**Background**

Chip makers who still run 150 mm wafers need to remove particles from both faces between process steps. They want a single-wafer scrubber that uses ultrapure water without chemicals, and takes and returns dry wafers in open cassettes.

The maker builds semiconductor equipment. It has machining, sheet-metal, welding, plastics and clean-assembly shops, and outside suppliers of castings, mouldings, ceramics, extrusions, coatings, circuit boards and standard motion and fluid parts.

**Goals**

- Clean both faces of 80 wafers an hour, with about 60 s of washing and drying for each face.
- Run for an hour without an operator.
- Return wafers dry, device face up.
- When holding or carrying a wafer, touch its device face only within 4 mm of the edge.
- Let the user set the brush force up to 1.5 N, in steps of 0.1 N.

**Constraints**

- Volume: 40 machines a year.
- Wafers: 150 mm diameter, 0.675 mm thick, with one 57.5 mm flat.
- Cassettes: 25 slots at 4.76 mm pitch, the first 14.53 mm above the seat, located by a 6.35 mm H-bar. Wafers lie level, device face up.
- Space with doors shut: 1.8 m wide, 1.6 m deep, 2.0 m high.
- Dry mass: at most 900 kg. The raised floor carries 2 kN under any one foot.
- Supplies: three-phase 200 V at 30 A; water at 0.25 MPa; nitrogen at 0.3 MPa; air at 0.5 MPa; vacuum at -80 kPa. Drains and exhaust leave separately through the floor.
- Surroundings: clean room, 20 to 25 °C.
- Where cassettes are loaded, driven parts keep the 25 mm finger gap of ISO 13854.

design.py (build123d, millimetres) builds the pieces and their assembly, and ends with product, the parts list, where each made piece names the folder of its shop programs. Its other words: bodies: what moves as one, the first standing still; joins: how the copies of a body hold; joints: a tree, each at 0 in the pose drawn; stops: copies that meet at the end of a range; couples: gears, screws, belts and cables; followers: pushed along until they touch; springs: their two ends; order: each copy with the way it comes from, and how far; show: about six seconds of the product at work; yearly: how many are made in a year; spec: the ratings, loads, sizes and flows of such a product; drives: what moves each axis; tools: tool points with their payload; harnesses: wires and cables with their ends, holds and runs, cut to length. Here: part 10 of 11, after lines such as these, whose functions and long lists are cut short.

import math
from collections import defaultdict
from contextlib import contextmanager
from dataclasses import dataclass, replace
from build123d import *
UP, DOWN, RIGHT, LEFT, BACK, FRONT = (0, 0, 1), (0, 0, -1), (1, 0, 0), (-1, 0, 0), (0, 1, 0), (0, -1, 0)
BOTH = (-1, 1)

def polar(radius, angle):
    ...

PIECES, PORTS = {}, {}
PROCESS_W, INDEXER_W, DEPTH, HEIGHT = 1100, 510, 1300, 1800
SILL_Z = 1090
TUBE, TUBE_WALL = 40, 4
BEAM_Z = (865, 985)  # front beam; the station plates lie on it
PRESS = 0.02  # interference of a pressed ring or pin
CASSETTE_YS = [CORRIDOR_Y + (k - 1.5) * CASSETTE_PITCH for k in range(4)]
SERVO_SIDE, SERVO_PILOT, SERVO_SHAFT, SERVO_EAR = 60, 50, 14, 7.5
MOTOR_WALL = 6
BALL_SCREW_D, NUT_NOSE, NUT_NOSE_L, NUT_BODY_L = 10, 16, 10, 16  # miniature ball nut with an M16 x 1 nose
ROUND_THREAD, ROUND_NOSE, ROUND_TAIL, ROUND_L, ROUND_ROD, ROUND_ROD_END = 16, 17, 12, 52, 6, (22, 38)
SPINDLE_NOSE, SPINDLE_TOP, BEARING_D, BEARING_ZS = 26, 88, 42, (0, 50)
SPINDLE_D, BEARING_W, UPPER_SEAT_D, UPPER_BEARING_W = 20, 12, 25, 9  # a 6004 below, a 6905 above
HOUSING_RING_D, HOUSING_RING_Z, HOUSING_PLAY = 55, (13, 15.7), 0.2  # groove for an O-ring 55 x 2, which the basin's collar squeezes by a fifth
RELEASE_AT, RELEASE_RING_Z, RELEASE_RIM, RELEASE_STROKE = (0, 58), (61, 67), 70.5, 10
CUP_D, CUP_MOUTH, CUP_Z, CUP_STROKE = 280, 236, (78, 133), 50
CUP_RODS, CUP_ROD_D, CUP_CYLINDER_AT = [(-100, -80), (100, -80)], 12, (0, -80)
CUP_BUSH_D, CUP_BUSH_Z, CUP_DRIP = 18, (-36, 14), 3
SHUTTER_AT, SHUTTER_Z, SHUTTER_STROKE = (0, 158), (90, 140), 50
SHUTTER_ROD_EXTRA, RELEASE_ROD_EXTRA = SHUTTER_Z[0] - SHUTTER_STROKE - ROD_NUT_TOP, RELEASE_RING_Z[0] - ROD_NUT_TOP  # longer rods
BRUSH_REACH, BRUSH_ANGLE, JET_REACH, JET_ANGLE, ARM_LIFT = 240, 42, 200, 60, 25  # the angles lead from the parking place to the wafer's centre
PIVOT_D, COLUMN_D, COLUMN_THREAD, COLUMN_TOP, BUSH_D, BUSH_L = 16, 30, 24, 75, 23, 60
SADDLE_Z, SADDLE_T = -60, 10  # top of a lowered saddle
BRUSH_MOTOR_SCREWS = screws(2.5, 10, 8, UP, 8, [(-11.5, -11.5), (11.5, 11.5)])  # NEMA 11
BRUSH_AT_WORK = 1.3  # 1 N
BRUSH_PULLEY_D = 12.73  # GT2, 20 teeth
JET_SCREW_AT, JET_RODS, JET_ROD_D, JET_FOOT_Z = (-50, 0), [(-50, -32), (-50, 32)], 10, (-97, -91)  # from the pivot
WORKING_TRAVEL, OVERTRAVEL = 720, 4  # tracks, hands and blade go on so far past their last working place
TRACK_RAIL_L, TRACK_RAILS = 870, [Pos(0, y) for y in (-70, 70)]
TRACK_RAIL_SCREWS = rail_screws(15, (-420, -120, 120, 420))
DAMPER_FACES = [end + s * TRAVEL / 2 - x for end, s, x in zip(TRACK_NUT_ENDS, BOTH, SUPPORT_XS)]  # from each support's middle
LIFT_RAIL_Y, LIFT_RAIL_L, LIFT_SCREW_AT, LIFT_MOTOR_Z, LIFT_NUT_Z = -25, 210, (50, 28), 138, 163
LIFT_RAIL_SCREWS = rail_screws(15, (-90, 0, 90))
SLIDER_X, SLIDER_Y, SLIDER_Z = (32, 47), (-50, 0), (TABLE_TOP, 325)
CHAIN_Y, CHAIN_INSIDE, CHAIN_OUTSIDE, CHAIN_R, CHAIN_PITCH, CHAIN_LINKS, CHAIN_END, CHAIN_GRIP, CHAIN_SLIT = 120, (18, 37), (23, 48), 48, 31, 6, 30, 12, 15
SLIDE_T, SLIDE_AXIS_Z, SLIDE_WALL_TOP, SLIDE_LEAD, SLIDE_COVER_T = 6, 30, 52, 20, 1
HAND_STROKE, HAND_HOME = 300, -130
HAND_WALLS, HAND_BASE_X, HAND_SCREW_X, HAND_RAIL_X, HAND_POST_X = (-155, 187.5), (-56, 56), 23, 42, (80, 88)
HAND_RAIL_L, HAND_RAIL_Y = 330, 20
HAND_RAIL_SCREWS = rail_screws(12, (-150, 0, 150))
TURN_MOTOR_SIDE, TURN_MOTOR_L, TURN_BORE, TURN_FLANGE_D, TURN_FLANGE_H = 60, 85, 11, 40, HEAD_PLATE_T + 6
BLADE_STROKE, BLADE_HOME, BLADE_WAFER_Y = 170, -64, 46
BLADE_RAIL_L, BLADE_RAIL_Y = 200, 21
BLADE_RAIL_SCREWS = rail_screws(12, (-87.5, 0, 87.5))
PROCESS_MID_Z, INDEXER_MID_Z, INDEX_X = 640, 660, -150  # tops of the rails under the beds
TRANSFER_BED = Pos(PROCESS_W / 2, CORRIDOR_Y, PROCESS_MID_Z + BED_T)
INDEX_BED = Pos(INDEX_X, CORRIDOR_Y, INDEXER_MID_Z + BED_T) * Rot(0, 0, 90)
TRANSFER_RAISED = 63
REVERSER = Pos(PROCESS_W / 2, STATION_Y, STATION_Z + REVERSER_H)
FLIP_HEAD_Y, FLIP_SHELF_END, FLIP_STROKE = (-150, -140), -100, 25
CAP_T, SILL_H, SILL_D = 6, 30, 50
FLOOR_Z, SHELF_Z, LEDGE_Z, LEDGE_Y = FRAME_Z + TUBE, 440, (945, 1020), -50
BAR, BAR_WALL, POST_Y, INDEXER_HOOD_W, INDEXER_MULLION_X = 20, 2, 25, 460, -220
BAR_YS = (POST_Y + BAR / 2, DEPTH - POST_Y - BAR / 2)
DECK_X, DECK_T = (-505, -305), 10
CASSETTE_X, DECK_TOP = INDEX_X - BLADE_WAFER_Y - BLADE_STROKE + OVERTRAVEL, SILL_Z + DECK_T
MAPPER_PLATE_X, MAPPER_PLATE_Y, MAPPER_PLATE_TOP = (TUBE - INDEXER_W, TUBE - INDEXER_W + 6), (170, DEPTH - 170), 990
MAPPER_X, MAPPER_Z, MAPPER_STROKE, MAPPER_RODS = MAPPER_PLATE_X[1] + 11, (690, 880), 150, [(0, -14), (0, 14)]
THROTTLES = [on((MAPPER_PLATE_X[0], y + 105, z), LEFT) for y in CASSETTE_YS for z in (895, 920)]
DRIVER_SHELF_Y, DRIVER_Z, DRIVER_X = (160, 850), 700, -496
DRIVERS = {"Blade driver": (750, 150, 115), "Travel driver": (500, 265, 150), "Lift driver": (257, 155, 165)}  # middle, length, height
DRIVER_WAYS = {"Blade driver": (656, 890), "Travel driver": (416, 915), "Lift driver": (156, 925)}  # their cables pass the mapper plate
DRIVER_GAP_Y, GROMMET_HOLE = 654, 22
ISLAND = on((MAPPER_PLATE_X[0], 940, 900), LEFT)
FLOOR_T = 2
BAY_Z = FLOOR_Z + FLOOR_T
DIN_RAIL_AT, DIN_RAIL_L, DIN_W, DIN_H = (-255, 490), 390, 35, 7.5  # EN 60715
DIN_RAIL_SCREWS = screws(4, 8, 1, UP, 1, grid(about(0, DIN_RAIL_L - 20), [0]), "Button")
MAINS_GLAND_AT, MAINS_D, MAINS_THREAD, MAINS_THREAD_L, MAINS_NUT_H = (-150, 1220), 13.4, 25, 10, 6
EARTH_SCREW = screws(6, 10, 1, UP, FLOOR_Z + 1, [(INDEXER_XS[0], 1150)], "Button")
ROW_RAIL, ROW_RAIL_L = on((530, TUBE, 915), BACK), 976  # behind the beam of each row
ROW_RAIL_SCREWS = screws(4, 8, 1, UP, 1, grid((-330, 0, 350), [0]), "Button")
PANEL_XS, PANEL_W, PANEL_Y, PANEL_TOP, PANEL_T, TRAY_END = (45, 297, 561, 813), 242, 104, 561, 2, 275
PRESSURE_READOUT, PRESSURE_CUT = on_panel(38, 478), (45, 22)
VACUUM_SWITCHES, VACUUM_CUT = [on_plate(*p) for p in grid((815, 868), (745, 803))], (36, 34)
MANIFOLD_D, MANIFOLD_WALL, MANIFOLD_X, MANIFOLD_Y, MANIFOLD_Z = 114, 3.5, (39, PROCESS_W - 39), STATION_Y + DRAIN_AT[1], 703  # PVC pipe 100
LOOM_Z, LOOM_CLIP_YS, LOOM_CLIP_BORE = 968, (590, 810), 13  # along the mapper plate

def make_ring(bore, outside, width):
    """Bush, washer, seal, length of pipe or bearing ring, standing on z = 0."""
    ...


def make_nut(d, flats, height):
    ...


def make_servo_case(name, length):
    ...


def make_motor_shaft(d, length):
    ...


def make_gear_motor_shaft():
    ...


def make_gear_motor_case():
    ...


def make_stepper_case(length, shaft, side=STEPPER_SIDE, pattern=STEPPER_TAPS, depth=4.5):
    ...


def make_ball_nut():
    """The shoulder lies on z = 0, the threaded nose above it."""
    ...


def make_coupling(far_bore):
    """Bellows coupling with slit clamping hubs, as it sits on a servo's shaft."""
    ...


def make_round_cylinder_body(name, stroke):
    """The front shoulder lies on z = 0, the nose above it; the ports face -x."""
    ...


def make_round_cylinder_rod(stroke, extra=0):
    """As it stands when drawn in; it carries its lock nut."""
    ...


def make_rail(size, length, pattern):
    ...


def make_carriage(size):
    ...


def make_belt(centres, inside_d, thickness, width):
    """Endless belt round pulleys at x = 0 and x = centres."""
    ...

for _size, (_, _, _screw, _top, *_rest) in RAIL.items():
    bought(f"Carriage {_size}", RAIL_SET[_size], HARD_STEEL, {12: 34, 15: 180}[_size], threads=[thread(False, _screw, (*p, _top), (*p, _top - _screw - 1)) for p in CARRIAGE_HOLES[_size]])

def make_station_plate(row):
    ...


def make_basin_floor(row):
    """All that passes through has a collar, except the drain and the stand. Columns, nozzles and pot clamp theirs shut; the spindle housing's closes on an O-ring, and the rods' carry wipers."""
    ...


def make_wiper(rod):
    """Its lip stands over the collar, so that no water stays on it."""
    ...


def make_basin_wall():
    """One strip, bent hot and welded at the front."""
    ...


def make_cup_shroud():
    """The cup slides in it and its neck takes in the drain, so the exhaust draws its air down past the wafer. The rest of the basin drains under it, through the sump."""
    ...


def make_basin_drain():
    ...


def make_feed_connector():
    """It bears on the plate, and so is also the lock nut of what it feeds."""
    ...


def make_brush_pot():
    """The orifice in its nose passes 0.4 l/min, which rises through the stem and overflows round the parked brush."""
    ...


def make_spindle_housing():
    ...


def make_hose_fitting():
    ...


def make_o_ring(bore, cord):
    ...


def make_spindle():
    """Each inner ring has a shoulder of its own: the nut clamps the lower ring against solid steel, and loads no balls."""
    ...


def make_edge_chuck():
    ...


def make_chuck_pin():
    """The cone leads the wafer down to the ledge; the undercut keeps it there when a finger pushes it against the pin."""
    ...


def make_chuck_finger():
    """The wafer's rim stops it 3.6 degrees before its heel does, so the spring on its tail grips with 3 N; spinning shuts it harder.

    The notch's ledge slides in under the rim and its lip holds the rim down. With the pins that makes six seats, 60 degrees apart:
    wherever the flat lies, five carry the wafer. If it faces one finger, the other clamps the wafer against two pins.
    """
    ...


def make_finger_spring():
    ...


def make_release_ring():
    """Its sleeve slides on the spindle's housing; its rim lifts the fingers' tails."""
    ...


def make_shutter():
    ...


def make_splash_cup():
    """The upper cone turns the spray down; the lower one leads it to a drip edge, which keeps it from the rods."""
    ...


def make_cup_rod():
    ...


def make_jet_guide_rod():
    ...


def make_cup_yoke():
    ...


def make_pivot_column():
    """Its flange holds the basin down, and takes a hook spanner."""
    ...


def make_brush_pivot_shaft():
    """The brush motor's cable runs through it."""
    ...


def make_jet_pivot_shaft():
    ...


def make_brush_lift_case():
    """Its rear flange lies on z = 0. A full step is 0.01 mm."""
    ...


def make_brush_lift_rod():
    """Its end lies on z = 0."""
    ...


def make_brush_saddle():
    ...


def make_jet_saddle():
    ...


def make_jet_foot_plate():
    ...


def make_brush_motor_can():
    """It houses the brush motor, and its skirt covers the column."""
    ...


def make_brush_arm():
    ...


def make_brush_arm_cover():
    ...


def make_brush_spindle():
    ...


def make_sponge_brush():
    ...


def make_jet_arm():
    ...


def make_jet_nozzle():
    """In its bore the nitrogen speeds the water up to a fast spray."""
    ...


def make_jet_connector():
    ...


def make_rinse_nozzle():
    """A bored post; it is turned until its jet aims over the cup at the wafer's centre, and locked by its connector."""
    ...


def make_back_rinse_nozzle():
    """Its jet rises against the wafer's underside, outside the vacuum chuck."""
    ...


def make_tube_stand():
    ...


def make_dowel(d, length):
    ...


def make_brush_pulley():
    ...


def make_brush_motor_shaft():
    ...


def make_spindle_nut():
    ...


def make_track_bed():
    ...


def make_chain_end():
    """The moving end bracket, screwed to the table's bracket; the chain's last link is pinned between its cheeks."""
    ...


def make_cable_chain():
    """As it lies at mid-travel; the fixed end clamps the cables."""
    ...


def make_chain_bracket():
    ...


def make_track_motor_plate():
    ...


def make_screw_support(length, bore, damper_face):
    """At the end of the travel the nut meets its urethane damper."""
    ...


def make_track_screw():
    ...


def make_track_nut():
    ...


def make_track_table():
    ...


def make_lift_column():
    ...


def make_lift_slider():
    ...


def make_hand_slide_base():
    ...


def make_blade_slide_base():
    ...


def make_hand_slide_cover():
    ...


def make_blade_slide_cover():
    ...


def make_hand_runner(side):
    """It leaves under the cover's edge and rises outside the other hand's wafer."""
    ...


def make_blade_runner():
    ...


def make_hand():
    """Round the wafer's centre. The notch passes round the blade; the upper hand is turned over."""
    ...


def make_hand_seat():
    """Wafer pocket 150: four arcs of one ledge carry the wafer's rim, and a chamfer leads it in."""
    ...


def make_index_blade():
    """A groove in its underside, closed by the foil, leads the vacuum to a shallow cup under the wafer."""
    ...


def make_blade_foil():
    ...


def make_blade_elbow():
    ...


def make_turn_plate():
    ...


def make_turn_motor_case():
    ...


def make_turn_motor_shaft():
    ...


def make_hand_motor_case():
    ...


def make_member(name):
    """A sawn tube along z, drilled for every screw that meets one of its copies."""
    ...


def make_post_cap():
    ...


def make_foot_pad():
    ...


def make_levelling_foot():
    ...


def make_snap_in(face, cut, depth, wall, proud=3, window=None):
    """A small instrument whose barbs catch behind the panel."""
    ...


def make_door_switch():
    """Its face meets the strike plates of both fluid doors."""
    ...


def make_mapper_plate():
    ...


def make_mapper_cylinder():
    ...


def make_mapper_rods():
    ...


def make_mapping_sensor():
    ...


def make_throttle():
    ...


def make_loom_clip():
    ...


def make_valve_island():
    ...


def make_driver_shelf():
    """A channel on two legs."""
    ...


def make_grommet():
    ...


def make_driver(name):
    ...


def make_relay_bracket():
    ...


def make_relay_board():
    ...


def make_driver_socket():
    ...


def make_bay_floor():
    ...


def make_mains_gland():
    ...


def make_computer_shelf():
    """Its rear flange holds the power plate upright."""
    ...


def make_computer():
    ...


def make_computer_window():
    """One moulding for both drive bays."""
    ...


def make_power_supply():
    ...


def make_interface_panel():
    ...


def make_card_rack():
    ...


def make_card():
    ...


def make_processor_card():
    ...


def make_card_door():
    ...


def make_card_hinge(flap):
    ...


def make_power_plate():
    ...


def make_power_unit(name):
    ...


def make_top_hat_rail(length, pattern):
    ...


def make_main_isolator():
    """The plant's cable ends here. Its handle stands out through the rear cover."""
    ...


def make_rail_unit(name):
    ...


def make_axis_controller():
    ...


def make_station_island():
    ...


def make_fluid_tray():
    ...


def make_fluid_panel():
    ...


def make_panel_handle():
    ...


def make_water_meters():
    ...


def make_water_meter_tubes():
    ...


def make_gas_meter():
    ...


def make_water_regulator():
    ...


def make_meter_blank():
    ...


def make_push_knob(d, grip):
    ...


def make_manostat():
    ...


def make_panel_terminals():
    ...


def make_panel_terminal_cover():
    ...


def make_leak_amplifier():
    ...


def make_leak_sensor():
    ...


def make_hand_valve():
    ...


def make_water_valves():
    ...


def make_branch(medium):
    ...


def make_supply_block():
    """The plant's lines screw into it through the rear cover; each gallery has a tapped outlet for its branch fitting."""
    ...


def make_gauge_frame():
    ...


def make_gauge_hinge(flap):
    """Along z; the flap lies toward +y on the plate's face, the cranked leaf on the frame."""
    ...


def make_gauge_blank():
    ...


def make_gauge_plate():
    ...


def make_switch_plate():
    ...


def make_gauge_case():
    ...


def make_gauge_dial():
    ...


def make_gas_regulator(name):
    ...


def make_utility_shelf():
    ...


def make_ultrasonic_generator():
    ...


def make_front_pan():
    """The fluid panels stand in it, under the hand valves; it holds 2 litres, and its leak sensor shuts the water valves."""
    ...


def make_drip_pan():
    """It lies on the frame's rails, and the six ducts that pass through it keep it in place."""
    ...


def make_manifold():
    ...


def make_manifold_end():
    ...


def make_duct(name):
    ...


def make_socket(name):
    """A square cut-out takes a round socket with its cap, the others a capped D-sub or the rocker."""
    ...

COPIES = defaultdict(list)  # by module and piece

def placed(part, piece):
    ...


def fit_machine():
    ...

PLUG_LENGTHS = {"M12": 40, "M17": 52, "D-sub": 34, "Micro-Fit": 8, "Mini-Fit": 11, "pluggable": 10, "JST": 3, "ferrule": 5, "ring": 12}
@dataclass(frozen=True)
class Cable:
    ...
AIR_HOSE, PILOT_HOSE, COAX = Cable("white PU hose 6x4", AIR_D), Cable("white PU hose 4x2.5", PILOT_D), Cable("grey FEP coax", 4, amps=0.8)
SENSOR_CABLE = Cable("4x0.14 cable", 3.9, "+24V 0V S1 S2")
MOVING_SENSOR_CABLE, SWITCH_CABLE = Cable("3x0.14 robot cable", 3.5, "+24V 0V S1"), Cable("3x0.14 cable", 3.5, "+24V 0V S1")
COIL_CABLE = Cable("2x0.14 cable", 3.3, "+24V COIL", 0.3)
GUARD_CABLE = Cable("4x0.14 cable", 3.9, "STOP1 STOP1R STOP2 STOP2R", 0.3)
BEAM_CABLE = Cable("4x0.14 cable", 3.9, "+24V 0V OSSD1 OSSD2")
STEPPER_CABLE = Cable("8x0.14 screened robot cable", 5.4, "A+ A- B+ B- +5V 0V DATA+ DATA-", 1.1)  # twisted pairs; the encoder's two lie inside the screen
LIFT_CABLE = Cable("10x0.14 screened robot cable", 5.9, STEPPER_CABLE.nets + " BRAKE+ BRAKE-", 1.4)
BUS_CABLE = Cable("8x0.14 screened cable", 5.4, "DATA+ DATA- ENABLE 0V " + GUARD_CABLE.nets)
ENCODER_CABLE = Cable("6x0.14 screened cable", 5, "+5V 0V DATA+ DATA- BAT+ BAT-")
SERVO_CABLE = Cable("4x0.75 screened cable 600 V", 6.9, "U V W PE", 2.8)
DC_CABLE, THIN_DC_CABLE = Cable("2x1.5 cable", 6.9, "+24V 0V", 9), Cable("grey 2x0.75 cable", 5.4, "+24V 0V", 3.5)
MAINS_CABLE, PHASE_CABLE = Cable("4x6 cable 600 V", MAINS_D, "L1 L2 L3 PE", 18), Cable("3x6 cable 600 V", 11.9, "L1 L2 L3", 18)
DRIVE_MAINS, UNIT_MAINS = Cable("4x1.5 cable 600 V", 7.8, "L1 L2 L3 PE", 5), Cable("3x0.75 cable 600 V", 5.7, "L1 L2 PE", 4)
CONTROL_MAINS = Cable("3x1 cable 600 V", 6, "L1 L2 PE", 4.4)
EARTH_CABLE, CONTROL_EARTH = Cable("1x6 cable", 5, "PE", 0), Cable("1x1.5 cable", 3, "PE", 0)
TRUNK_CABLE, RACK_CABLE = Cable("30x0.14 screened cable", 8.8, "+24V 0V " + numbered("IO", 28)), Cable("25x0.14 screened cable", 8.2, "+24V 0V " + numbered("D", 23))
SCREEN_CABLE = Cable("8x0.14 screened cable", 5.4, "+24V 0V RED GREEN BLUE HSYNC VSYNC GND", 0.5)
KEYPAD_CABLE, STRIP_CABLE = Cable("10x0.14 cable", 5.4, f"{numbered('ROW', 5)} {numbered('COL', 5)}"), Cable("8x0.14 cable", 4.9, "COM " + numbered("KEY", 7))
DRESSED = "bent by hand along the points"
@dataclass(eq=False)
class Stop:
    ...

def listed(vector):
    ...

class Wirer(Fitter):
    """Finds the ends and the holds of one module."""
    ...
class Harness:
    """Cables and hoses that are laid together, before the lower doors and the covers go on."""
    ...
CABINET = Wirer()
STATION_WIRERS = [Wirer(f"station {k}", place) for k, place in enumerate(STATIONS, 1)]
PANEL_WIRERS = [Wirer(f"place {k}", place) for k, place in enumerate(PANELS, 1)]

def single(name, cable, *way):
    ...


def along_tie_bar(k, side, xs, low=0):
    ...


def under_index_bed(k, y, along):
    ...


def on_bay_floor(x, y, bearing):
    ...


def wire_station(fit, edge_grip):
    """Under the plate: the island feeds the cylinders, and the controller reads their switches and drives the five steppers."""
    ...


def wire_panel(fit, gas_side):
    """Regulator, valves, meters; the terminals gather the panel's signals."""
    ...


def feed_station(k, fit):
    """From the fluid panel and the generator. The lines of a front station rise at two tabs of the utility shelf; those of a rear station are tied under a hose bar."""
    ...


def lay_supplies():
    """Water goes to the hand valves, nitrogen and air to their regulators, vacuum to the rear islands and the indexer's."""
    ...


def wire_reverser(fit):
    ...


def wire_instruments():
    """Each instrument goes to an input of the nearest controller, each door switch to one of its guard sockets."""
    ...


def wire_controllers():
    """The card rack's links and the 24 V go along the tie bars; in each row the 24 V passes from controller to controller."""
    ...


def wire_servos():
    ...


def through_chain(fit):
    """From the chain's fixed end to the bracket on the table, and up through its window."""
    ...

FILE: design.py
def wire_robots():
    """Beyond the chains, one loop takes up each lift; the hands' cables pass through the hollow turn motor.

    They are clamped in its flange with the head at mid-turn, and twist 95 degrees each way over the whole loop down to the chain bracket.
    """
    fit, loom = Wirer("transfer", TRANSFER_BED), Harness("Transfer robot")
    at, chain, head = fit.point, through_chain(fit), SLIDER_Z[1] + TRANSFER_RAISED
    over_manifold = Wirer("rear").pad("Manifold", (425, DEPTH - MANIFOLD_Y, MANIFOLD_Z + MANIFOLD_D / 2), UP, BACK)
    to_lift, to_head = [(-160, 55, 128), (-100, 25, 105)], [(-160, 50, 130), (-125, 5, 130), (-60, -5, 140)]

    def from_controller(n):
        return fit.end("Axis controller", f"motor {n}"), (450, 1140, 795), over_manifold, (395, 830, 745), (400, 775, 680), *chain

    loom.lay(LIFT_CABLE, *from_controller(1), *map(at, to_lift), fit.end("Lift motor case"))
    loom.lay(STEPPER_CABLE, *from_controller(2), *map(at, to_head), fit.end("Turn motor case"))
    bore, floor = fit.grip("Turn motor shaft", (0, 0, head), UP), head + TURN_FLANGE_H + SLIDE_T
    between_runners = fit.pad("Hand slide base", (0, 85, floor), UP, BACK)
    between_runners.words["after"] = between_runners.words["on"]  # stuck on before the cover hides it
    for k, s in enumerate(BOTH):
        loom.lay(STEPPER_CABLE, *from_controller(3 + k), *map(at, to_head), at((0, 0, head - TURN_MOTOR_L - 20)), bore, at((0, 22, floor + 10)), between_runners,
                 at((HAND_SCREW_X * s, 145, floor + 1)), -2, fit.end("Hand motor case", k=k))

    fit, loom = Wirer("index", INDEX_BED), Harness("Index robot")
    at, chain = fit.point, ((-310, 480, 705), fit.breakout((-105, CHAIN_Y, 18), RIGHT), *through_chain(fit))

    def from_driver(name, port):
        y, z = DRIVER_WAYS[name]
        z += 12 * (list(PORTS[name]).index(port) - 1)
        return CABINET.end(name, port), (MAPPER_PLATE_X[0] - 14, y + 8, z), (MAPPER_PLATE_X[1] + 10, y - 4, z), (-395, y, z - 50)

    loom.lay(LIFT_CABLE, *from_driver("Lift driver", "motor"), *chain, *map(at, to_lift), fit.end("Lift motor case"))
    loom.lay(STEPPER_CABLE, *from_driver("Blade driver", "motor"), (-370, 520, 740), *chain, *map(at, to_head), at((5, -95, 210)), 60, fit.end("Blade motor case"))
    loom.lay(PILOT_HOSE, CABINET.end("Valve island", "blade"), (-470, 935, 820), CABINET.bridge("Mapper plate", (MAPPER_PLATE_X[1], 852, 755), RIGHT, (0, *polar(1, 45))), (-420, 810, 720),
             (-370, 520, 730), *chain, *map(at, to_head), at((-40, -50, 230)), 70, fit.end("Blade elbow", "hose"))
    loom, crossing = Harness("Index travel loom"), [under_index_bed(k, 430, RIGHT) for k in (0, 1)]
    for port, socket, cable in (("motor", "power", SERVO_CABLE), ("encoder", "encoder", ENCODER_CABLE)):
        loom.lay(cable, *from_driver("Travel driver", port), (-340, 430, 630), *crossing, (-25, 370, 612), (-15, 215, 690), fit.end("Track servo case", socket))
    control, rack = Harness("Driver controls"), (CABINET.breakout((-375, 510, 560), DOWN), (-365, 500, 440), CABINET.bridge("Computer shelf", (-300, 400, SHELF_Z), DOWN, BACK))
    for name in DRIVERS:
        control.lay(BUS_CABLE, *from_driver(name, "control"), (-385, 520, 680), *rack, (-280, 345, 385), 15, CABINET.end("Card rack", name))
    supply, outlet = Harness("Driver supply"), CABINET.end("Power supply", "drivers")
    tie = CABINET.bridge("Mapper plate", (MAPPER_PLATE_X[1], 600, 715), RIGHT, UP)
    for name, way in (("Blade driver", []), ("Lift driver", [(-420, 560, 790), (-400, 300, 830)])):
        supply.lay(replace(THIN_DC_CABLE, amps=1.5), outlet, (-310, 590, 520), (-420, 595, 620), tie, *way, *from_driver(name, "supply")[::-1])

def wire_mappers():
    """Hoses go from the island over the throttles to the cylinders; the loom on the plate takes all sensors to the relay board."""
    fit, (outer, inner) = CABINET, MAPPER_PLATE_X
    hoses, ties = Harness("Mapper hoses"), [fit.bridge("Mapper plate", (outer, y, z), LEFT, BACK) for y, z in ((455, 866), (700, 864), (825, 845))]
    for k, y in enumerate(CASSETTE_YS):
        for n, way in enumerate(("out", "in")):
            throttle, elbow, valve = THROTTLES[2 * k + n].position, fit.end("Throttle", "valve", 2 * k + n), fit.end("Valve island", f"{way} {k + 1}")
            turn = [(outer - 8, throttle.Y - 44 - 8 * n, throttle.Z - 14), (outer - 7, throttle.Y - 20, 862)]
            if k < 2:
                hoses.lay(PILOT_HOSE, elbow, *turn, *ties[k:], (valve.at.X + 4, valve.at.Y - 20, 832), valve)
            else:
                back = [*turn, (outer - 7, 880, 845)] if throttle.Y < ISLAND.position.Y else [(outer - 12, 1050, 860), (outer - 16, 980, 832)]
                single(f"mapper {k + 1} {way} hose", PILOT_HOSE, elbow, *back, valve)
            port = fit.end("Mapper cylinder", way, k)
            single(f"mapper {k + 1} {way} link", PILOT_HOSE, fit.end("Throttle", "cylinder", 2 * k + n), (inner + 30, throttle.Y - 8, throttle.Z - 25), (inner + 18, y + 70, port.at.Z + 10), port)
    looms = [Harness("Mapper loom")] * 3 + [Harness("Rear mapper loom")]
    clips = [fit.grip("Loom clip", (outer - LOOM_CLIP_BORE / 2 - 1.5, y, LOOM_Z), BACK, k) for k, y in enumerate(LOOM_CLIP_YS)]
    ways = [[fit.bridge("Mapper plate", (outer, 360, LOOM_Z), LEFT, BACK), *clips], clips, clips[1:], [fit.bridge("Mapper plate", (outer, 880, LOOM_Z), LEFT, BACK)]]
    joint = fit.breakout((outer - 25, 855, 905), UP)
    for k, (y, holds, loom) in enumerate(zip(CASSETTE_YS, ways, looms)):
        plug, over = fit.end("Relay board", f"J{k + 1}"), MAPPER_PLATE_TOP + 14
        outward = [plug, (DRIVER_X, 865, plug.at.Z + 25), (outer - 35, 845, 930) if k == 3 else joint, *holds[::-1]]
        to_switches = [(outer - 14, y - 30, over), (inner + 3, y, over), DRESSED] if k == 3 else [(outer - 12, y + 4, 950), (outer - 2, y, 915)]
        upward = [*outward, (outer - 16, holds[0].at.Y + 40 if k == 3 else y - 15, LOOM_Z + 14)]
        loom.lay(SWITCH_CABLE, *upward, (inner - 6, y - 52, over), (-420, y - 48, over + 4), (CASSETTE_X, y, over + 15), DRESSED, fit.end("Cassette sensor", k=k))  # pins 1 to 3
        loom.lay(SENSOR_CABLE, *outward, *to_switches, fit.end("Mapper cylinder", "switches", k))  # pins 4 to 7
        bridge = fit.bridge("Mapper plate", (inner, y - 98, 978), RIGHT, UP)
        loom.lay(MOVING_SENSOR_CABLE, *upward, (inner - 8, y - 93, over + 6), bridge, (MAPPER_X, y - 98, 895), (MAPPER_X, y - 65, 848), (MAPPER_X, y - 32, 900), fit.end("Mapping sensor", k=k))
    coils, plug, tie = Harness("Island coils"), fit.end("Relay board", "J5"), fit.bridge("Mapper plate", (outer, 845, 905), LEFT, UP)
    for port, cable in [*((f"coil {k}", COIL_CABLE) for k in range(1, 7)), ("vacuum switch", SWITCH_CABLE)]:
        end = fit.end("Valve island", port)
        coils.lay(cable, plug, (DRIVER_X, 868, plug.at.Z + 15), tie, (outer - 14, 852, 965), (end.at.X, end.at.Y - 18, 986), end)
    coils, plug = Harness("Island return coils"), fit.end("Relay board", "J7")
    for k in (7, 8):
        coils.lay(COIL_CABLE, plug, 3, fit.end("Valve island", f"coil {k}"))
    low_ties = [fit.bridge("Mapper plate", (inner, y, 674), RIGHT, BACK) for y in (1080, 900, 720)]
    single("indexer trunk", TRUNK_CABLE, fit.end("Relay board", "J6"), (-495, 1150, 750), (-450, 1200, 690), *low_ties, (-400, 560, 600), (-370, 500, 440), (-300, 380, 330), fit.end("Card rack", "indexer"))


def wire_controls():
    """Buttons, tower, beam sensors and console go down behind the console to the card rack and the computer."""
    fit, loom = CABINET, Harness("Console loom")
    upper, lower = (fit.bridge("Console back", (-75, 0, z), BACK, UP) for z in (855, 710))
    shelf = fit.bridge("Computer shelf", (-60, 420, SHELF_Z + FLOOR_T), UP, BACK)
    gathered, joined = fit.breakout((-75, 54, 950), DOWN), fit.breakout((-75, 16, 790), DOWN)
    down = (joined, lower, (-45, 65, 660), (-25, 130, 560), (-25, 340, 470), shelf)
    sill = [fit.pad("Hood sill", (x, 12, SILL_Z - SILL_H), DOWN, RIGHT) for x in (820, 420, 220)]
    deck = [fit.pad("Deck bar", (DECK_X[1] - BAR / 2 - 3, y, SILL_Z - BAR), DOWN, BACK) for y in range(1150, 0, -200)]
    plugs = {name: fit.end("Card rack", name) for name in ("process ledge", "indexer ledge", "canopy")}

    def to_rack(cable, start, way, name):
        loom.lay(cable, start, *way, (-75, 55, 995), gathered, upper, *down, (-70, 470, 452), (plugs[name].at.X + 10, 512, 445), (plugs[name].at.X, 420, 330), plugs[name])

    for piece, k, cable in (("Emergency stop", 0, GUARD_CABLE), ("White button", 0, SENSOR_CABLE), ("Yellow button", 0, SWITCH_CABLE), ("Yellow button", 1, SWITCH_CABLE),
                            *[(piece, k, SENSOR_CABLE) for piece in ("Ledge readout", "White switch", "Red switch") for k in (0, 1)]):
        start = fit.end(piece, k=k)
        x, start.words["after"] = start.at.X, start.words["on"]  # wired on the bench
        to_rack(cable, start, [(x - 35, 0, 1020), 5, *[pad for pad in sill if pad.at.X < x], (50, -14, 1020), (-50, -14, 1015)] if x > 0 else [(x + 35, 20, 1010)], "process ledge" if x > 0 else "indexer ledge")
    to_rack(Cable("4x0.14 cable", 3.9, "+24V GREEN AMBER RED"), fit.end("Tower pole"), [], "canopy")
    to_rack(BEAM_CABLE, fit.end("Beam sensor"), [(-192, 50, 1260), (-190, 62, 1100), (-170, 62, 1020)], "canopy")
    to_rack(BEAM_CABLE, fit.end("Beam sensor", k=1), [fit.pad("Canopy mullion", (INDEXER_MULLION_X, BAR_YS[1] - BAR / 2, 1200), FRONT, UP), (-235, 1236, 1075), *deck, (-260, 70, 1040)], "canopy")
    keys = fit.end("Computer", "keys")
    for piece, cable, way, plug in (("Screen", SCREEN_CABLE, [(-170, -22, 806)], fit.end("Computer", "screen")), ("Keypad keys", KEYPAD_CABLE, [], keys), ("Key strip", STRIP_CABLE, [(-270, -22, 715), (-150, -25, 740)], keys)):
        loom.lay(cable, fit.end(piece), *way, (-140, 10, 810), (-105, 35, 845), *down, (-75, 480, 490), (plug.at.X + 20, 460, plug.at.Z), plug)
    for name, cable, start, way, end in (
            ("computer bus", RACK_CABLE, fit.end("Computer", "rack"), [(-235, 480, 520), (-190, 500, 440), (-205, 380, 325)], fit.end("Card rack", "computer")),
            ("network cable", BUS_CABLE, fit.end("Computer", "network"), [(-367, 485, 510), (-365, 505, 455), (-362, 460, 425), fit.bridge("Computer shelf", (-360, 380, SHELF_Z), DOWN, BACK)], fit.end("Network socket")),
            ("panel socket cable", RACK_CABLE, fit.end("Panel socket"), [(-415, 250, 290), on_bay_floor(-260, 345, 0), (-95, 350, 260)], fit.end("Card rack", "Panel socket")),
            ("check socket cable", BUS_CABLE, fit.end("Check socket"), [(-385, 230, 280), on_bay_floor(-260, 320, 0), (-100, 330, 215)], fit.end("Card rack", "Check socket")),
            ("rack supply cable", THIN_DC_CABLE, fit.end("Power supply", "rack"), [(-350, 530, 500), (-345, 490, 400), (-270, 330, 230)], fit.end("Card rack", "supply"))):
        single(name, cable, start, *way, end)


def wire_power():
    fit, terminals = CABINET, lambda port: CABINET.end("Mains terminals", port)
    x, y = MAINS_GLAND_AT
    plant = Stop("plant", Vector(x, y, 60), Vector(UP), {"by": "open", "at": [x, y, 60], "out": list(UP)}, Vector(x, y, 60))
    single("mains cable", MAINS_CABLE, plant, fit.grip("Mains gland", (x, y, BAY_Z + 15), UP), (x - 20, y + 50, 330), (-255, 1268, 510), fit.end("Main isolator", "line"))
    single("isolated mains", MAINS_CABLE, fit.end("Main isolator", "load"), (-312, 1215, 500), (-265, 1140, 395), (-228, 1050, 380), terminals("inlet"))
    stud = (EARTH_SCREW.seats[0] * Pos(0, 0, -EARTH_SCREW.grip)).position
    frame = Stop("frame", stud, Vector(FRONT), {"on": COPIES["", "Button screw M6x10"][0], "by": "ring M6", "at": listed(stud), "out": list(FRONT), "row": list(UP)}, stud + Vector(FRONT) * PLUG_LENGTHS["ring"])
    single("frame earth", EARTH_CABLE, terminals("earth"), (-440, 1050, 555), (-485, 1080, 500), (-455, 1085, 420), (-485, 1090, 200), frame)

    def arch(name, cable, start, end, reach):
        """From one terminal to another, in front of the rail."""
        middle = (start.at + end.at) / 2
        bow = [middle + start.way * reach] if start.way == end.way else [stop.at + stop.way * 45 + Vector(0, 55, 0) for stop in (start, end)]
        if len(bow) == 2:
            bow.insert(1, middle + Vector(0, reach, 0))
        single(name, cable, start, *map(tuple, bow), end)

    arch("breaker feed", PHASE_CABLE, terminals("breaker"), fit.end("Main breaker", "line"), 70)
    arch("contactor feed", PHASE_CABLE, fit.end("Main breaker", "load"), fit.end("Main contactor", "line"), 48)
    arch("switched feed", PHASE_CABLE, fit.end("Main contactor", "load"), terminals("switched"), 75)
    for piece, k in (("Spin drive", 0), ("Spin drive", 1), ("Transfer drive", 0)):
        socket = fit.end(piece, "mains", k)
        single(f"{piece} {k + 1} mains", DRIVE_MAINS, terminals(f"{piece} {k + 1}"), (socket.at.X, 1080, 400), (socket.at.X, 1225, 350), (socket.at.X, 1235, 240), socket)
    single("driver mains", replace(UNIT_MAINS, amps=2), terminals("drivers"), (-400, 1080, 600), (-450, 1170, 675), (-495, 1100, 692), fit.end("Driver socket", "plug"))
    tie, end = fit.pad("Indexer driver rail", (DRIVER_X, 750, INDEXER_MID_Z), UP, BACK), fit.end("Travel driver", "mains")
    tie.words["after"] = "@mappers"  # stuck on before the shelf covers it
    single("travel driver mains", replace(UNIT_MAINS, amps=2), fit.end("Driver socket"), (DRIVER_X, DRIVER_SHELF_Y[1], DRIVER_Z - 20), tie, (DRIVER_X, DRIVER_GAP_Y + 8, DRIVER_Z - 28),
           (DRIVER_X, DRIVER_GAP_Y, DRIVER_Z + 15), (DRIVER_X, DRIVER_GAP_Y, end.at.Z), (DRIVER_X + 4, (DRIVER_GAP_Y + end.at.Y) / 2, end.at.Z + 38), end)

    loom, start = Harness("Filter mains"), terminals("filters")
    ties = [fit.tie("Hood mullion", (PROCESS_W / 2, BAR_YS[1] - BAR / 2, z), FRONT, UP) for z in (1180, 1370, 1560)]
    bar, beam = along_tie_bar(3, FRONT, (90, 400)), fit.pad("Process beam", (PROCESS_W / 2, DEPTH - TUBE, BEAM_Z[1] - 12), FRONT, UP)
    for k, s in enumerate(BOTH):
        loom.lay(replace(UNIT_MAINS, amps=0.7), start, (-300, 1090, 585), (0, 1170, 575), *bar, (540, 1180, 660), (550, 1232, 890), beam, (550, 1238, 1075), *ties, (550 + 20 * s, 1242, 1700), (550 + 215 * s, 1255, 1748), fit.end("Fan filter unit", "mains", k))
        monitor = fit.end("Monitor case", k=k)
        single(f"filter monitor {k + 1} cable", SENSOR_CABLE, monitor, (monitor.at.X - 35 * s, 54, 1682), (550 + 320 * s, 50, 1715), fit.end("Fan filter unit", "monitor", k))

    loom = Harness("Control power")
    ties = [on_bay_floor(-60, y, 90) for y in (900, 690, 480)]
    round_plate = [(-55, 1070, 330), fit.breakout((-28, 1000, 190), FRONT)]
    to_breaker = [*round_plate, *ties, (-110, 400, 160), on_bay_floor(-330, 380, 25), (-440, 250, 200), fit.end("Control breaker", "line")]
    loom.lay(Cable("2x1.5 cable 600 V", 6.9, "L1 L2", 5), fit.end("Main breaker", "control"), *to_breaker)
    loom.lay(COIL_CABLE, fit.end("Main contactor", "coil"), (-180, 1060, 565), (-150, 1110, 500), *round_plate, *ties, (-100, 350, 235), fit.end("Card rack", "contactor"))
    loom.lay(CONTROL_EARTH, terminals("control earth"), (-200, 1015, 360), *to_breaker)
    loom.lay(BUS_CABLE, fit.end("Transfer drive", "bus"), (-220, 1190, 315), *round_plate, *ties, (-130, 350, 235), fit.end("Card rack", "servos"))
    for a, b in ((("Transfer drive", "bus on"), ("Spin drive", "bus", 1)), (("Spin drive", "bus on", 1), ("Spin drive", "bus", 0))):
        start, end = fit.end(*a), fit.end(*b)
        single(f"spin drive {b[2] + 1} bus", BUS_CABLE, start, ((start.at.X + end.at.X) / 2, end.at.Y + 50, end.at.Z + 10), end)
    loom, load = Harness("Control mains"), fit.end("Control breaker", "load")
    tie = fit.bridge("Computer shelf", (-415, 380, SHELF_Z), DOWN, BACK)
    loom.lay(CONTROL_MAINS, load, (-400, 200, 330), tie, (-420, 505, 430), (-425, 485, 520), fit.end("Computer", "mains"))
    loom.lay(CONTROL_MAINS, load, tie, (-412, 500, 440), (-410, 585, 508), fit.end("Power supply", "mains"))
    loom.lay(CONTROL_MAINS, load, (-412, 115, 250), fit.end("Power socket", "line"))


def wire_machine():
    for k, panel in enumerate(PANEL_WIRERS, 1):
        wire_panel(panel, k % 2)
    for k, station in enumerate(STATION_WIRERS):
        wire_station(station, edge_grip=k < 2)
        feed_station(k, station)
    lay_supplies()
    wire_reverser(Wirer("reverser", REVERSER))
    for step in (wire_instruments, wire_controllers, wire_servos, wire_robots, wire_mappers, wire_controls, wire_power):
        step()


def at_stations(numbers, **values):
    return {f"station {k} {joint.replace('_', ' ')}": value for k in numbers for joint, value in values.items()}


def working_cycle():
    """The indexer fetches a wafer and the robot loads station 1, while stations 2 and 4 scrub and station 3 sprays."""
    scrubbing, spraying, end = (2, 4), (3,), WORKING_TRAVEL / 2
    steps = [
        (1, {"index travel": -end, "transfer travel": -end, "mapper 2": MAPPER_STROKE, "reverser turn": 180},
         at_stations([1], shutter=-SHUTTER_STROKE, cup=-CUP_STROKE, release=RELEASE_STROKE), at_stations(scrubbing, brush_lift=ARM_LIFT), at_stations(spraying, jet_swing=JET_ANGLE)),
        (0.8, {"index blade": BLADE_STROKE - OVERTRAVEL, "transfer lower hand": HAND_STROKE - OVERTRAVEL, "reverser turn": 0}, at_stations(scrubbing, brush_swing=BRUSH_ANGLE), at_stations(spraying, jet_lift=-ARM_LIFT)),
        (0.5, {"index lift": 10, "transfer lift": -6, "reverser grip": FLIP_STROKE}, at_stations(scrubbing, brush_lift=BRUSH_AT_WORK), at_stations(spraying, jet_swing=JET_ANGLE - 15)),
        (0.8, {"index blade": 0, "transfer lower hand": 0, "mapper 2": 0}, at_stations(scrubbing, brush_swing=BRUSH_ANGLE - 13), at_stations(spraying, jet_swing=JET_ANGLE)),
        (0.8, {"index travel": 0, "index lift": 70, "transfer travel": 0}, at_stations([1], shutter=0, cup=0, release=0, brush_lift=ARM_LIFT), at_stations(scrubbing, brush_swing=BRUSH_ANGLE)),
        (0.8, {"transfer turn": 180, "transfer lift": -15}, at_stations([1], spin=720, brush_swing=BRUSH_ANGLE), at_stations(scrubbing, brush_lift=ARM_LIFT), at_stations(spraying, jet_lift=0)),
        (0.7, {"transfer travel": end}, at_stations([1], spin=1440, brush_lift=BRUSH_AT_WORK, brush_spin=360), at_stations(scrubbing, brush_swing=0), at_stations(spraying, jet_swing=0)),
        (1, {"index travel": end}, at_stations([1], spin=2160, brush_swing=BRUSH_ANGLE - 13, brush_spin=720), at_stations(scrubbing, jet_swing=JET_ANGLE),
         at_stations(spraying, shutter=-SHUTTER_STROKE, cup=-CUP_STROKE)),
    ]
    show = []
    for n, (seconds, *moves) in enumerate(steps, 1):
        moves += [at_stations(scrubbing + spraying, spin=720 * n), at_stations(scrubbing, brush_spin=360 * n)]
        show.append({"move": {joint: value for move in moves for joint, value in move.items()}, "seconds": seconds})
    return show


fit_machine()
wire_machine()


if __name__ == "__main__":
    assembly = Compound(children=[
        *placed(make_member("Process front post"), "Process front post"),  # Process front post
        *placed(make_member("Process side rail"), "Process side rail"),  # Process side rail
        *placed(make_member("Process rear post"), "Process rear post"),  # Process rear post
        *placed(make_member("Process base rail"), "Process base rail"),  # Process base rail
        *placed(make_member("Process beam"), "Process beam"),  # Process beam
        *placed(make_member("Process top rail"), "Process top rail"),  # Process top rail
        *placed(make_member("Process inner beam"), "Process inner beam"),  # Process inner beam
        *placed(make_member("Process bed rail"), "Process bed rail"),  # Process bed rail
        *placed(make_member("Process tie bar"), "Process tie bar"),  # Process tie bar
        *placed(make_member("Process hose bar"), "Process hose bar"),  # Process hose bar
        *placed(make_post_cap(), "Post cap"),  # Post cap
        *placed(make_foot_pad(), "Foot pad"),  # Foot pad
        *placed(make_levelling_foot(), "Levelling foot"),  # Levelling foot
        *placed(make_member("Indexer front post"), "Indexer front post"),  # Indexer front post
        *placed(make_member("Indexer side rail"), "Indexer side rail"),  # Indexer side rail
        *placed(make_member("Indexer rear post"), "Indexer rear post"),  # Indexer rear post
        *placed(make_member("Indexer driver rail"), "Indexer driver rail"),  # Indexer driver rail
        *placed(make_member("Indexer cross rail"), "Indexer cross rail"),  # Indexer cross rail
        *placed(make_member("Indexer top rail"), "Indexer top rail"),  # Indexer top rail
        *placed(make_member("Indexer bed rail"), "Indexer bed rail"),  # Indexer bed rail
        *placed(make_member("Indexer strut"), "Indexer strut"),  # Indexer strut
        *placed(make_bay_floor(), "Bay floor"),  # Bay floor
        *placed(make_power_plate(), "Power plate"),  # Power plate
        *placed(make_power_unit("Spin drive"), "Spin drive"),  # Spin drive
        *placed(make_power_unit("Transfer drive"), "Transfer drive"),  # Transfer drive
        *placed(make_top_hat_rail(DIN_RAIL_L, DIN_RAIL_SCREWS), "Top-hat rail"),  # Top-hat rail
        *placed(make_rail_unit("Mains terminals"), "Mains terminals"),  # Mains terminals
        *placed(make_rail_unit("Main contactor"), "Main contactor"),  # Main contactor
        *placed(make_rail_unit("Main breaker"), "Main breaker"),  # Main breaker
        *placed(make_interface_panel(), "Interface panel"),  # Interface panel
        *placed(make_card_hinge(False), "Card hinge leaf"),  # Card hinge leaf
        *placed(make_card_hinge(True), "Card hinge flap"),  # Card hinge flap
        *placed(make_card_door(), "Card door"),  # Card door
        *placed(make_socket("Panel socket"), "Panel socket"),  # Panel socket
        *placed(make_socket("Check socket"), "Check socket"),  # Check socket
        *placed(make_socket("Network socket"), "Network socket"),  # Network socket
        *placed(make_socket("Control breaker"), "Control breaker"),  # Control breaker
        *placed(make_socket("Power socket"), "Power socket"),  # Power socket
        *placed(make_card_rack(), "Card rack"),  # Card rack
        *placed(make_processor_card(), "Processor card"),  # Processor card
        *placed(make_processor_card(), "Safety card"),  # Safety card
        *placed(make_card(), "Interface card"),  # Interface card
        *placed(make_mains_gland(), "Mains gland"),  # Mains gland
        *placed(make_nut(MAINS_THREAD, 30, MAINS_NUT_H), "Gland nut"),  # Gland nut
        *placed(make_main_isolator(), "Main isolator"),  # Main isolator
        *placed(make_computer_shelf(), "Computer shelf"),  # Computer shelf
        *placed(make_power_supply(), "Power supply"),  # Power supply
        *placed(make_computer(), "Computer"),  # Computer
        *placed(make_computer_window(), "Computer window"),  # Computer window
        *placed(make_drip_pan(), "Drip pan"),  # Drip pan
        *placed(make_front_pan(), "Front pan"),  # Front pan
        *placed(make_manifold(), "Manifold"),  # Manifold
        *placed(make_duct("Exhaust duct"), "Exhaust duct"),  # Exhaust duct
        *placed(make_duct("Drain duct"), "Drain duct"),  # Drain duct
        *placed(make_manifold_end(), "Manifold end"),  # Manifold end
        *placed(make_hose_fitting(), "Hose fitting"),  # Hose fitting
        *placed(make_leak_sensor(), "Leak sensor"),  # Leak sensor
        *placed(make_supply_block(), "Supply block"),  # Supply block
        *placed(make_branch("water"), "Water branch"),  # Water branch
        *placed(make_branch("nitrogen"), "Nitrogen branch"),  # Nitrogen branch
        *placed(make_branch("air"), "Air branch"),  # Air branch
        *placed(make_branch("vacuum"), "Vacuum branch"),  # Vacuum branch
        *placed(make_door_switch(), "Door switch"),  # Door switch
        *placed(make_utility_shelf(), "Utility shelf"),  # Utility shelf
        *placed(make_ultrasonic_generator(), "Ultrasonic generator"),  # Ultrasonic generator
        *placed(make_leak_amplifier(), "Leak amplifier"),  # Leak amplifier
        *placed(make_hand_valve(), "Hand valve"),  # Hand valve
        *placed(make_gauge_frame(), "Gauge frame"),  # Gauge frame
        *placed(make_gauge_plate(), "Gauge plate"),  # Gauge plate
        *placed(make_gauge_hinge(False), "Gauge hinge leaf"),  # Gauge hinge leaf
        *placed(make_gauge_hinge(True), "Gauge hinge flap"),  # Gauge hinge flap
        *placed(make_gauge_case(), "Gauge case"),  # Gauge case
        *placed(make_gauge_dial(), "Gauge dial"),  # Gauge dial
        *placed(make_nut(22, 27, 5), "Button nut"),  # Button nut
        *placed(make_gas_regulator("Gas regulator"), "Gas regulator"),  # Gas regulator
        *placed(make_gas_regulator("Air regulator"), "Air regulator"),  # Air regulator
        *placed(make_nut(30, 36, 5), "Regulator nut"),  # Regulator nut
        *placed(make_manostat(), "Manostat"),  # Manostat
        *placed(make_push_knob(22, PANEL_T), "Plate knob"),  # Plate knob
        *placed(make_gauge_blank(), "Gauge blank"),  # Gauge blank
        *placed(make_switch_plate(), "Switch plate"),  # Switch plate
        *placed(make_snap_in((44, 40), VACUUM_CUT, 20, PANEL_T, 24, (32, 14)), "Vacuum switch"),  # Vacuum switch
        *placed(make_snap_in((50, 28), PRESSURE_CUT, 40, PANEL_T, 4, (30, 12)), "Pressure readout"),  # Pressure readout
        *placed(make_snap_in((50, 28), PRESSURE_CUT, 18, PANEL_T, 4, (30, 12)), "Air readout"),  # Air readout
        *placed(make_push_knob(46, PANEL_T), "Spare plug"),  # Spare plug
        *placed(make_fluid_tray(), "Fluid tray"),  # Fluid tray
        *placed(make_fluid_panel(), "Fluid panel"),  # Fluid panel
        *placed(make_panel_handle(), "Panel handle"),  # Panel handle
        *placed(make_water_meters(), "Water meters"),  # Water meters
        *placed(make_water_meter_tubes(), "Water meter tubes"),  # Water meter tubes
        *placed(make_gas_meter(), "Gas meter"),  # Gas meter
        *placed(make_meter_blank(), "Meter blank"),  # Meter blank
        *placed(make_push_knob(18, PANEL_T + 1), "Blank latch"),  # Blank latch
        *placed(make_water_regulator(), "Water regulator"),  # Water regulator
        *placed(make_panel_terminals(), "Panel terminals"),  # Panel terminals
        *placed(make_panel_terminal_cover(), "Panel terminal cover"),  # Panel terminal cover
        *placed(make_water_valves(), "Water valves"),  # Water valves
        *placed(make_top_hat_rail(ROW_RAIL_L, ROW_RAIL_SCREWS), "Row rail"),  # Row rail
        *placed(make_station_island(), "Station island"),  # Station island
        *placed(make_axis_controller(), "Axis controller"),  # Axis controller
        *placed(make_mapper_plate(), "Mapper plate"),  # Mapper plate
        *placed(make_mapper_cylinder(), "Mapper cylinder"),  # Mapper cylinder
        *placed(make_mapper_rods(), "Mapper rods"),  # Mapper rods
        *placed(make_mapping_sensor(), "Mapping sensor"),  # Mapping sensor
        *placed(make_throttle(), "Throttle"),  # Throttle
        *placed(make_valve_island(), "Valve island"),  # Valve island
        *placed(make_loom_clip(), "Loom clip"),  # Loom clip
        *placed(make_driver_shelf(), "Driver shelf"),  # Driver shelf
        *placed(make_driver("Blade driver"), "Blade driver"),  # Blade driver
        *placed(make_driver("Travel driver"), "Travel driver"),  # Travel driver
        *placed(make_driver("Lift driver"), "Lift driver"),  # Lift driver
        *placed(make_relay_bracket(), "Relay bracket"),  # Relay bracket
        *placed(make_driver_socket(), "Driver socket"),  # Driver socket
        *placed(make_grommet(), "Grommet"),  # Grommet
        *placed(make_ring(3.2, 6, 6), "Board spacer"),  # Board spacer
        *placed(make_relay_board(), "Relay board"),  # Relay board
        *placed(make_track_bed(), "Track bed"),  # Track bed
        *placed(make_rail(15, TRACK_RAIL_L, TRACK_RAIL_SCREWS), "Track rail"),  # Track rail
        *placed(make_carriage(15), "Carriage 15"),  # Carriage 15
        *placed(make_lift_column(), "Lift column"),  # Lift column
        *placed(make_rail(15, LIFT_RAIL_L, LIFT_RAIL_SCREWS), "Lift rail"),  # Lift rail
        *placed(make_lift_slider(), "Lift slider"),  # Lift slider
        *placed(make_ball_nut(), "Lift motor nut"),  # Lift motor nut
        *placed(make_stepper_case(76, BALL_SCREW_D), "Lift motor case"),  # Lift motor case
        *placed(make_motor_shaft(BALL_SCREW_D, 172), "Lift motor shaft"),  # Lift motor shaft
        *placed(make_track_table(), "Track table"),  # Track table
        *placed(make_track_screw(), "Track screw"),  # Track screw
        *placed(make_track_nut(), "Track nut"),  # Track nut
        *placed(make_screw_support(25, 12, DAMPER_FACES[0]), "Track fixed support"),  # Track fixed support
        *placed(make_screw_support(20, 10, DAMPER_FACES[1]), "Track free support"),  # Track free support
        *placed(make_coupling(10), "Track coupling"),  # Track coupling
        *placed(make_track_motor_plate(), "Track motor plate"),  # Track motor plate
        *placed(make_servo_case("Track servo case", 80), "Track servo case"),  # Track servo case
        *placed(make_motor_shaft(SERVO_SHAFT, 30), "Track servo shaft"),  # Track servo shaft
        *placed(make_cable_chain(), "Cable chain"),  # Cable chain
        *placed(make_chain_end(), "Chain end"),  # Chain end
        *placed(make_chain_bracket(), "Chain bracket"),  # Chain bracket
        *placed(make_blade_slide_base(), "Blade slide base"),  # Blade slide base
        *placed(make_rail(12, BLADE_RAIL_L, BLADE_RAIL_SCREWS), "Blade rail"),  # Blade rail
        *placed(make_carriage(12), "Carriage 12"),  # Carriage 12
        *placed(make_blade_runner(), "Blade runner"),  # Blade runner
        *placed(make_ball_nut(), "Blade motor nut"),  # Blade motor nut
        *placed(make_stepper_case(34, BALL_SCREW_D), "Blade motor case"),  # Blade motor case
        *placed(make_motor_shaft(BALL_SCREW_D, 218), "Blade motor shaft"),  # Blade motor shaft
        *placed(make_ring(BALL_SCREW_D + 0.05, 14 + PRESS, MOTOR_WALL), "Screw tip bush"),  # Screw tip bush
        *placed(make_blade_slide_cover(), "Blade slide cover"),  # Blade slide cover
        *placed(make_blade_elbow(), "Blade elbow"),  # Blade elbow
        *placed(make_index_blade(), "Index blade"),  # Index blade
        *placed(make_blade_foil(), "Blade foil"),  # Blade foil
        *placed(make_turn_plate(), "Turn plate"),  # Turn plate
        *placed(make_turn_motor_case(), "Turn motor case"),  # Turn motor case
        *placed(make_turn_motor_shaft(), "Turn motor shaft"),  # Turn motor shaft
        *placed(make_hand_slide_base(), "Hand slide base"),  # Hand slide base
        *placed(make_rail(12, HAND_RAIL_L, HAND_RAIL_SCREWS), "Hand rail"),  # Hand rail
        *placed(make_hand_runner(1), "Lower hand runner"),  # Lower hand runner
        *placed(make_ball_nut(), "Hand motor nut"),  # Hand motor nut
        *placed(make_hand_motor_case(), "Hand motor case"),  # Hand motor case
        *placed(make_motor_shaft(BALL_SCREW_D, 348), "Hand motor shaft"),  # Hand motor shaft
        *placed(make_hand_runner(-1), "Upper hand runner"),  # Upper hand runner
        *placed(make_hand_slide_cover(), "Hand slide cover"),  # Hand slide cover
        *placed(make_hand(), "Hand"),  # Hand
        *placed(make_hand_seat(), "Hand seat"),  # Hand seat
        *placed(make_station_plate("front"), "Station plate"),  # Station plate
        *placed(make_station_plate("rear"), "Rear station plate"),  # Rear station plate
        *placed(make_ring(CUP_ROD_D + 0.04, CUP_BUSH_D + 0.04, CUP_BUSH_Z[1] - CUP_BUSH_Z[0]), "Cup bush"),  # Cup bush
        *placed(make_spindle_housing(), "Spindle housing"),  # Spindle housing
        *placed(make_ring(27.4, BEARING_D, BEARING_W), "Bearing 6004 outer"),  # Bearing 6004 outer
        *placed(make_ring(SPINDLE_D, 27, BEARING_W), "Bearing 6004 inner"),  # Bearing 6004 inner
        *placed(make_ring(30.6, BEARING_D, UPPER_BEARING_W), "Bearing 6905 outer"),  # Bearing 6905 outer
        *placed(make_ring(UPPER_SEAT_D, 30.2, UPPER_BEARING_W), "Bearing 6905 inner"),  # Bearing 6905 inner
        *placed(make_spindle(), "Spindle"),  # Spindle
        *placed(make_ring(SPINDLE_NOSE, BEARING_D, 7), "Spindle seal"),  # Spindle seal
        *placed(make_spindle_nut(), "Spindle nut"),  # Spindle nut
        *placed(make_coupling(SERVO_SHAFT), "Spindle coupling"),  # Spindle coupling
        *placed(make_servo_case("Spin servo case", 100), "Spin servo case"),  # Spin servo case
        *placed(make_motor_shaft(SERVO_SHAFT, 30), "Spin servo shaft"),  # Spin servo shaft
        *placed(make_brush_lift_case(), "Brush lift case"),  # Brush lift case
        *placed(make_brush_lift_rod(), "Brush lift rod"),  # Brush lift rod

        *placed(make_basin_floor("front"), "Basin floor"),  # Basin floor
        *placed(make_basin_floor("rear"), "Rear basin floor"),  # Rear basin floor
        *placed(make_cup_shroud(), "Cup shroud"),  # Cup shroud
        *placed(make_basin_drain(), "Basin drain"),  # Basin drain
        *placed(make_tube_stand(), "Tube stand"),  # Tube stand
        *placed(make_basin_wall(), "Basin wall"),  # Basin wall
        *placed(make_wiper(CUP_ROD_D), "Cup wiper"),  # Cup wiper
        *placed(make_wiper(ROUND_ROD), "Cylinder wiper"),  # Cylinder wiper
        *placed(make_o_ring(HOUSING_RING_D, 2), "Housing seal"),  # Housing seal
        *placed(make_pivot_column(), "Pivot column"),  # Pivot column
        *placed(make_ring(PIVOT_D + 0.02, BUSH_D + 0.05, BUSH_L), "Pivot bush"),  # Pivot bush
        *placed(make_brush_saddle(), "Brush saddle"),  # Brush saddle
        *placed(make_gear_motor_case(), "Gear motor case"),  # Gear motor case
        *placed(make_gear_motor_shaft(), "Gear motor shaft"),  # Gear motor shaft
        *placed(make_brush_pivot_shaft(), "Brush pivot shaft"),  # Brush pivot shaft
        *placed(make_jet_saddle(), "Jet saddle"),  # Jet saddle
        *placed(make_jet_pivot_shaft(), "Jet pivot shaft"),  # Jet pivot shaft
        *placed(make_ring(JET_ROD_D, 14 + PRESS, SADDLE_T), "Jet bush"),  # Jet bush
        *placed(make_jet_guide_rod(), "Jet guide rod"),  # Jet guide rod
        *placed(make_jet_foot_plate(), "Jet foot plate"),  # Jet foot plate
        *placed(make_ball_nut(), "Jet lift motor nut"),  # Jet lift motor nut
        *placed(make_stepper_case(34, BALL_SCREW_D), "Jet lift motor case"),  # Jet lift motor case
        *placed(make_motor_shaft(BALL_SCREW_D, 75), "Jet lift motor shaft"),  # Jet lift motor shaft
        *placed(make_brush_pot(), "Brush pot"),  # Brush pot
        *placed(make_round_cylinder_body("Cup cylinder", CUP_STROKE), "Cup cylinder body"),  # Cup cylinder body
        *placed(make_round_cylinder_rod(CUP_STROKE), "Cup cylinder rod"),  # Cup cylinder rod
        *placed(make_round_cylinder_body("Shutter cylinder", SHUTTER_STROKE), "Shutter cylinder body"),  # Shutter cylinder body
        *placed(make_round_cylinder_rod(SHUTTER_STROKE, SHUTTER_ROD_EXTRA), "Shutter cylinder rod"),  # Shutter cylinder rod
        *placed(make_round_cylinder_body("Release cylinder", RELEASE_STROKE), "Release cylinder body"),  # Release cylinder body
        *placed(make_round_cylinder_rod(RELEASE_STROKE, RELEASE_ROD_EXTRA), "Release cylinder rod"),  # Release cylinder rod
        *placed(make_shutter(), "Shutter"),  # Shutter
        *placed(make_release_ring(), "Release ring"),  # Release ring
        *placed(make_edge_chuck(), "Edge chuck"),  # Edge chuck
        *placed(make_chuck_pin(), "Chuck pin"),  # Chuck pin
        *placed(make_finger_spring(), "Finger spring"),  # Finger spring
        *placed(make_chuck_finger(), "Chuck finger"),  # Chuck finger
        *placed(make_dowel(3, 24), "Finger pin"),  # Finger pin
        *placed(make_brush_arm(), "Brush arm"),  # Brush arm
        *placed(make_ring(8.2, 14, 7), "Bearing 30-5 outer"),  # Bearing 30-5 outer
        *placed(make_ring(5, 8, 7), "Bearing 30-5 inner"),  # Bearing 30-5 inner
        *placed(make_brush_spindle(), "Brush spindle"),  # Brush spindle
        *placed(make_sponge_brush(), "Sponge brush"),  # Sponge brush
        *placed(make_stepper_case(32, 5, 28, BRUSH_MOTOR_SCREWS, 2.5), "Brush motor case"),  # Brush motor case
        *placed(make_brush_motor_shaft(), "Brush motor shaft"),  # Brush motor shaft
        *placed(make_brush_pulley(), "Brush pulley"),  # Brush pulley
        *placed(make_belt(BRUSH_REACH, BRUSH_PULLEY_D - 0.5, 0.8, 6), "Brush belt"),  # Brush belt
        *placed(make_brush_motor_can(), "Brush motor can"),  # Brush motor can
        *placed(make_brush_arm_cover(), "Brush arm cover"),  # Brush arm cover
        *placed(make_splash_cup(), "Splash cup"),  # Splash cup
        *placed(make_cup_rod(), "Cup rod"),  # Cup rod
        *placed(make_cup_yoke(), "Cup yoke"),  # Cup yoke
        *placed(make_rinse_nozzle(), "Rinse nozzle"),  # Rinse nozzle
        *placed(make_back_rinse_nozzle(), "Back rinse nozzle"),  # Back rinse nozzle
        *placed(make_feed_connector(), "Feed connector"),  # Feed connector
        *placed(make_jet_arm(), "Jet arm"),  # Jet arm
        *placed(make_jet_nozzle(), "Jet nozzle"),  # Jet nozzle
        *placed(make_jet_connector(), "Jet connector"),  # Jet connector
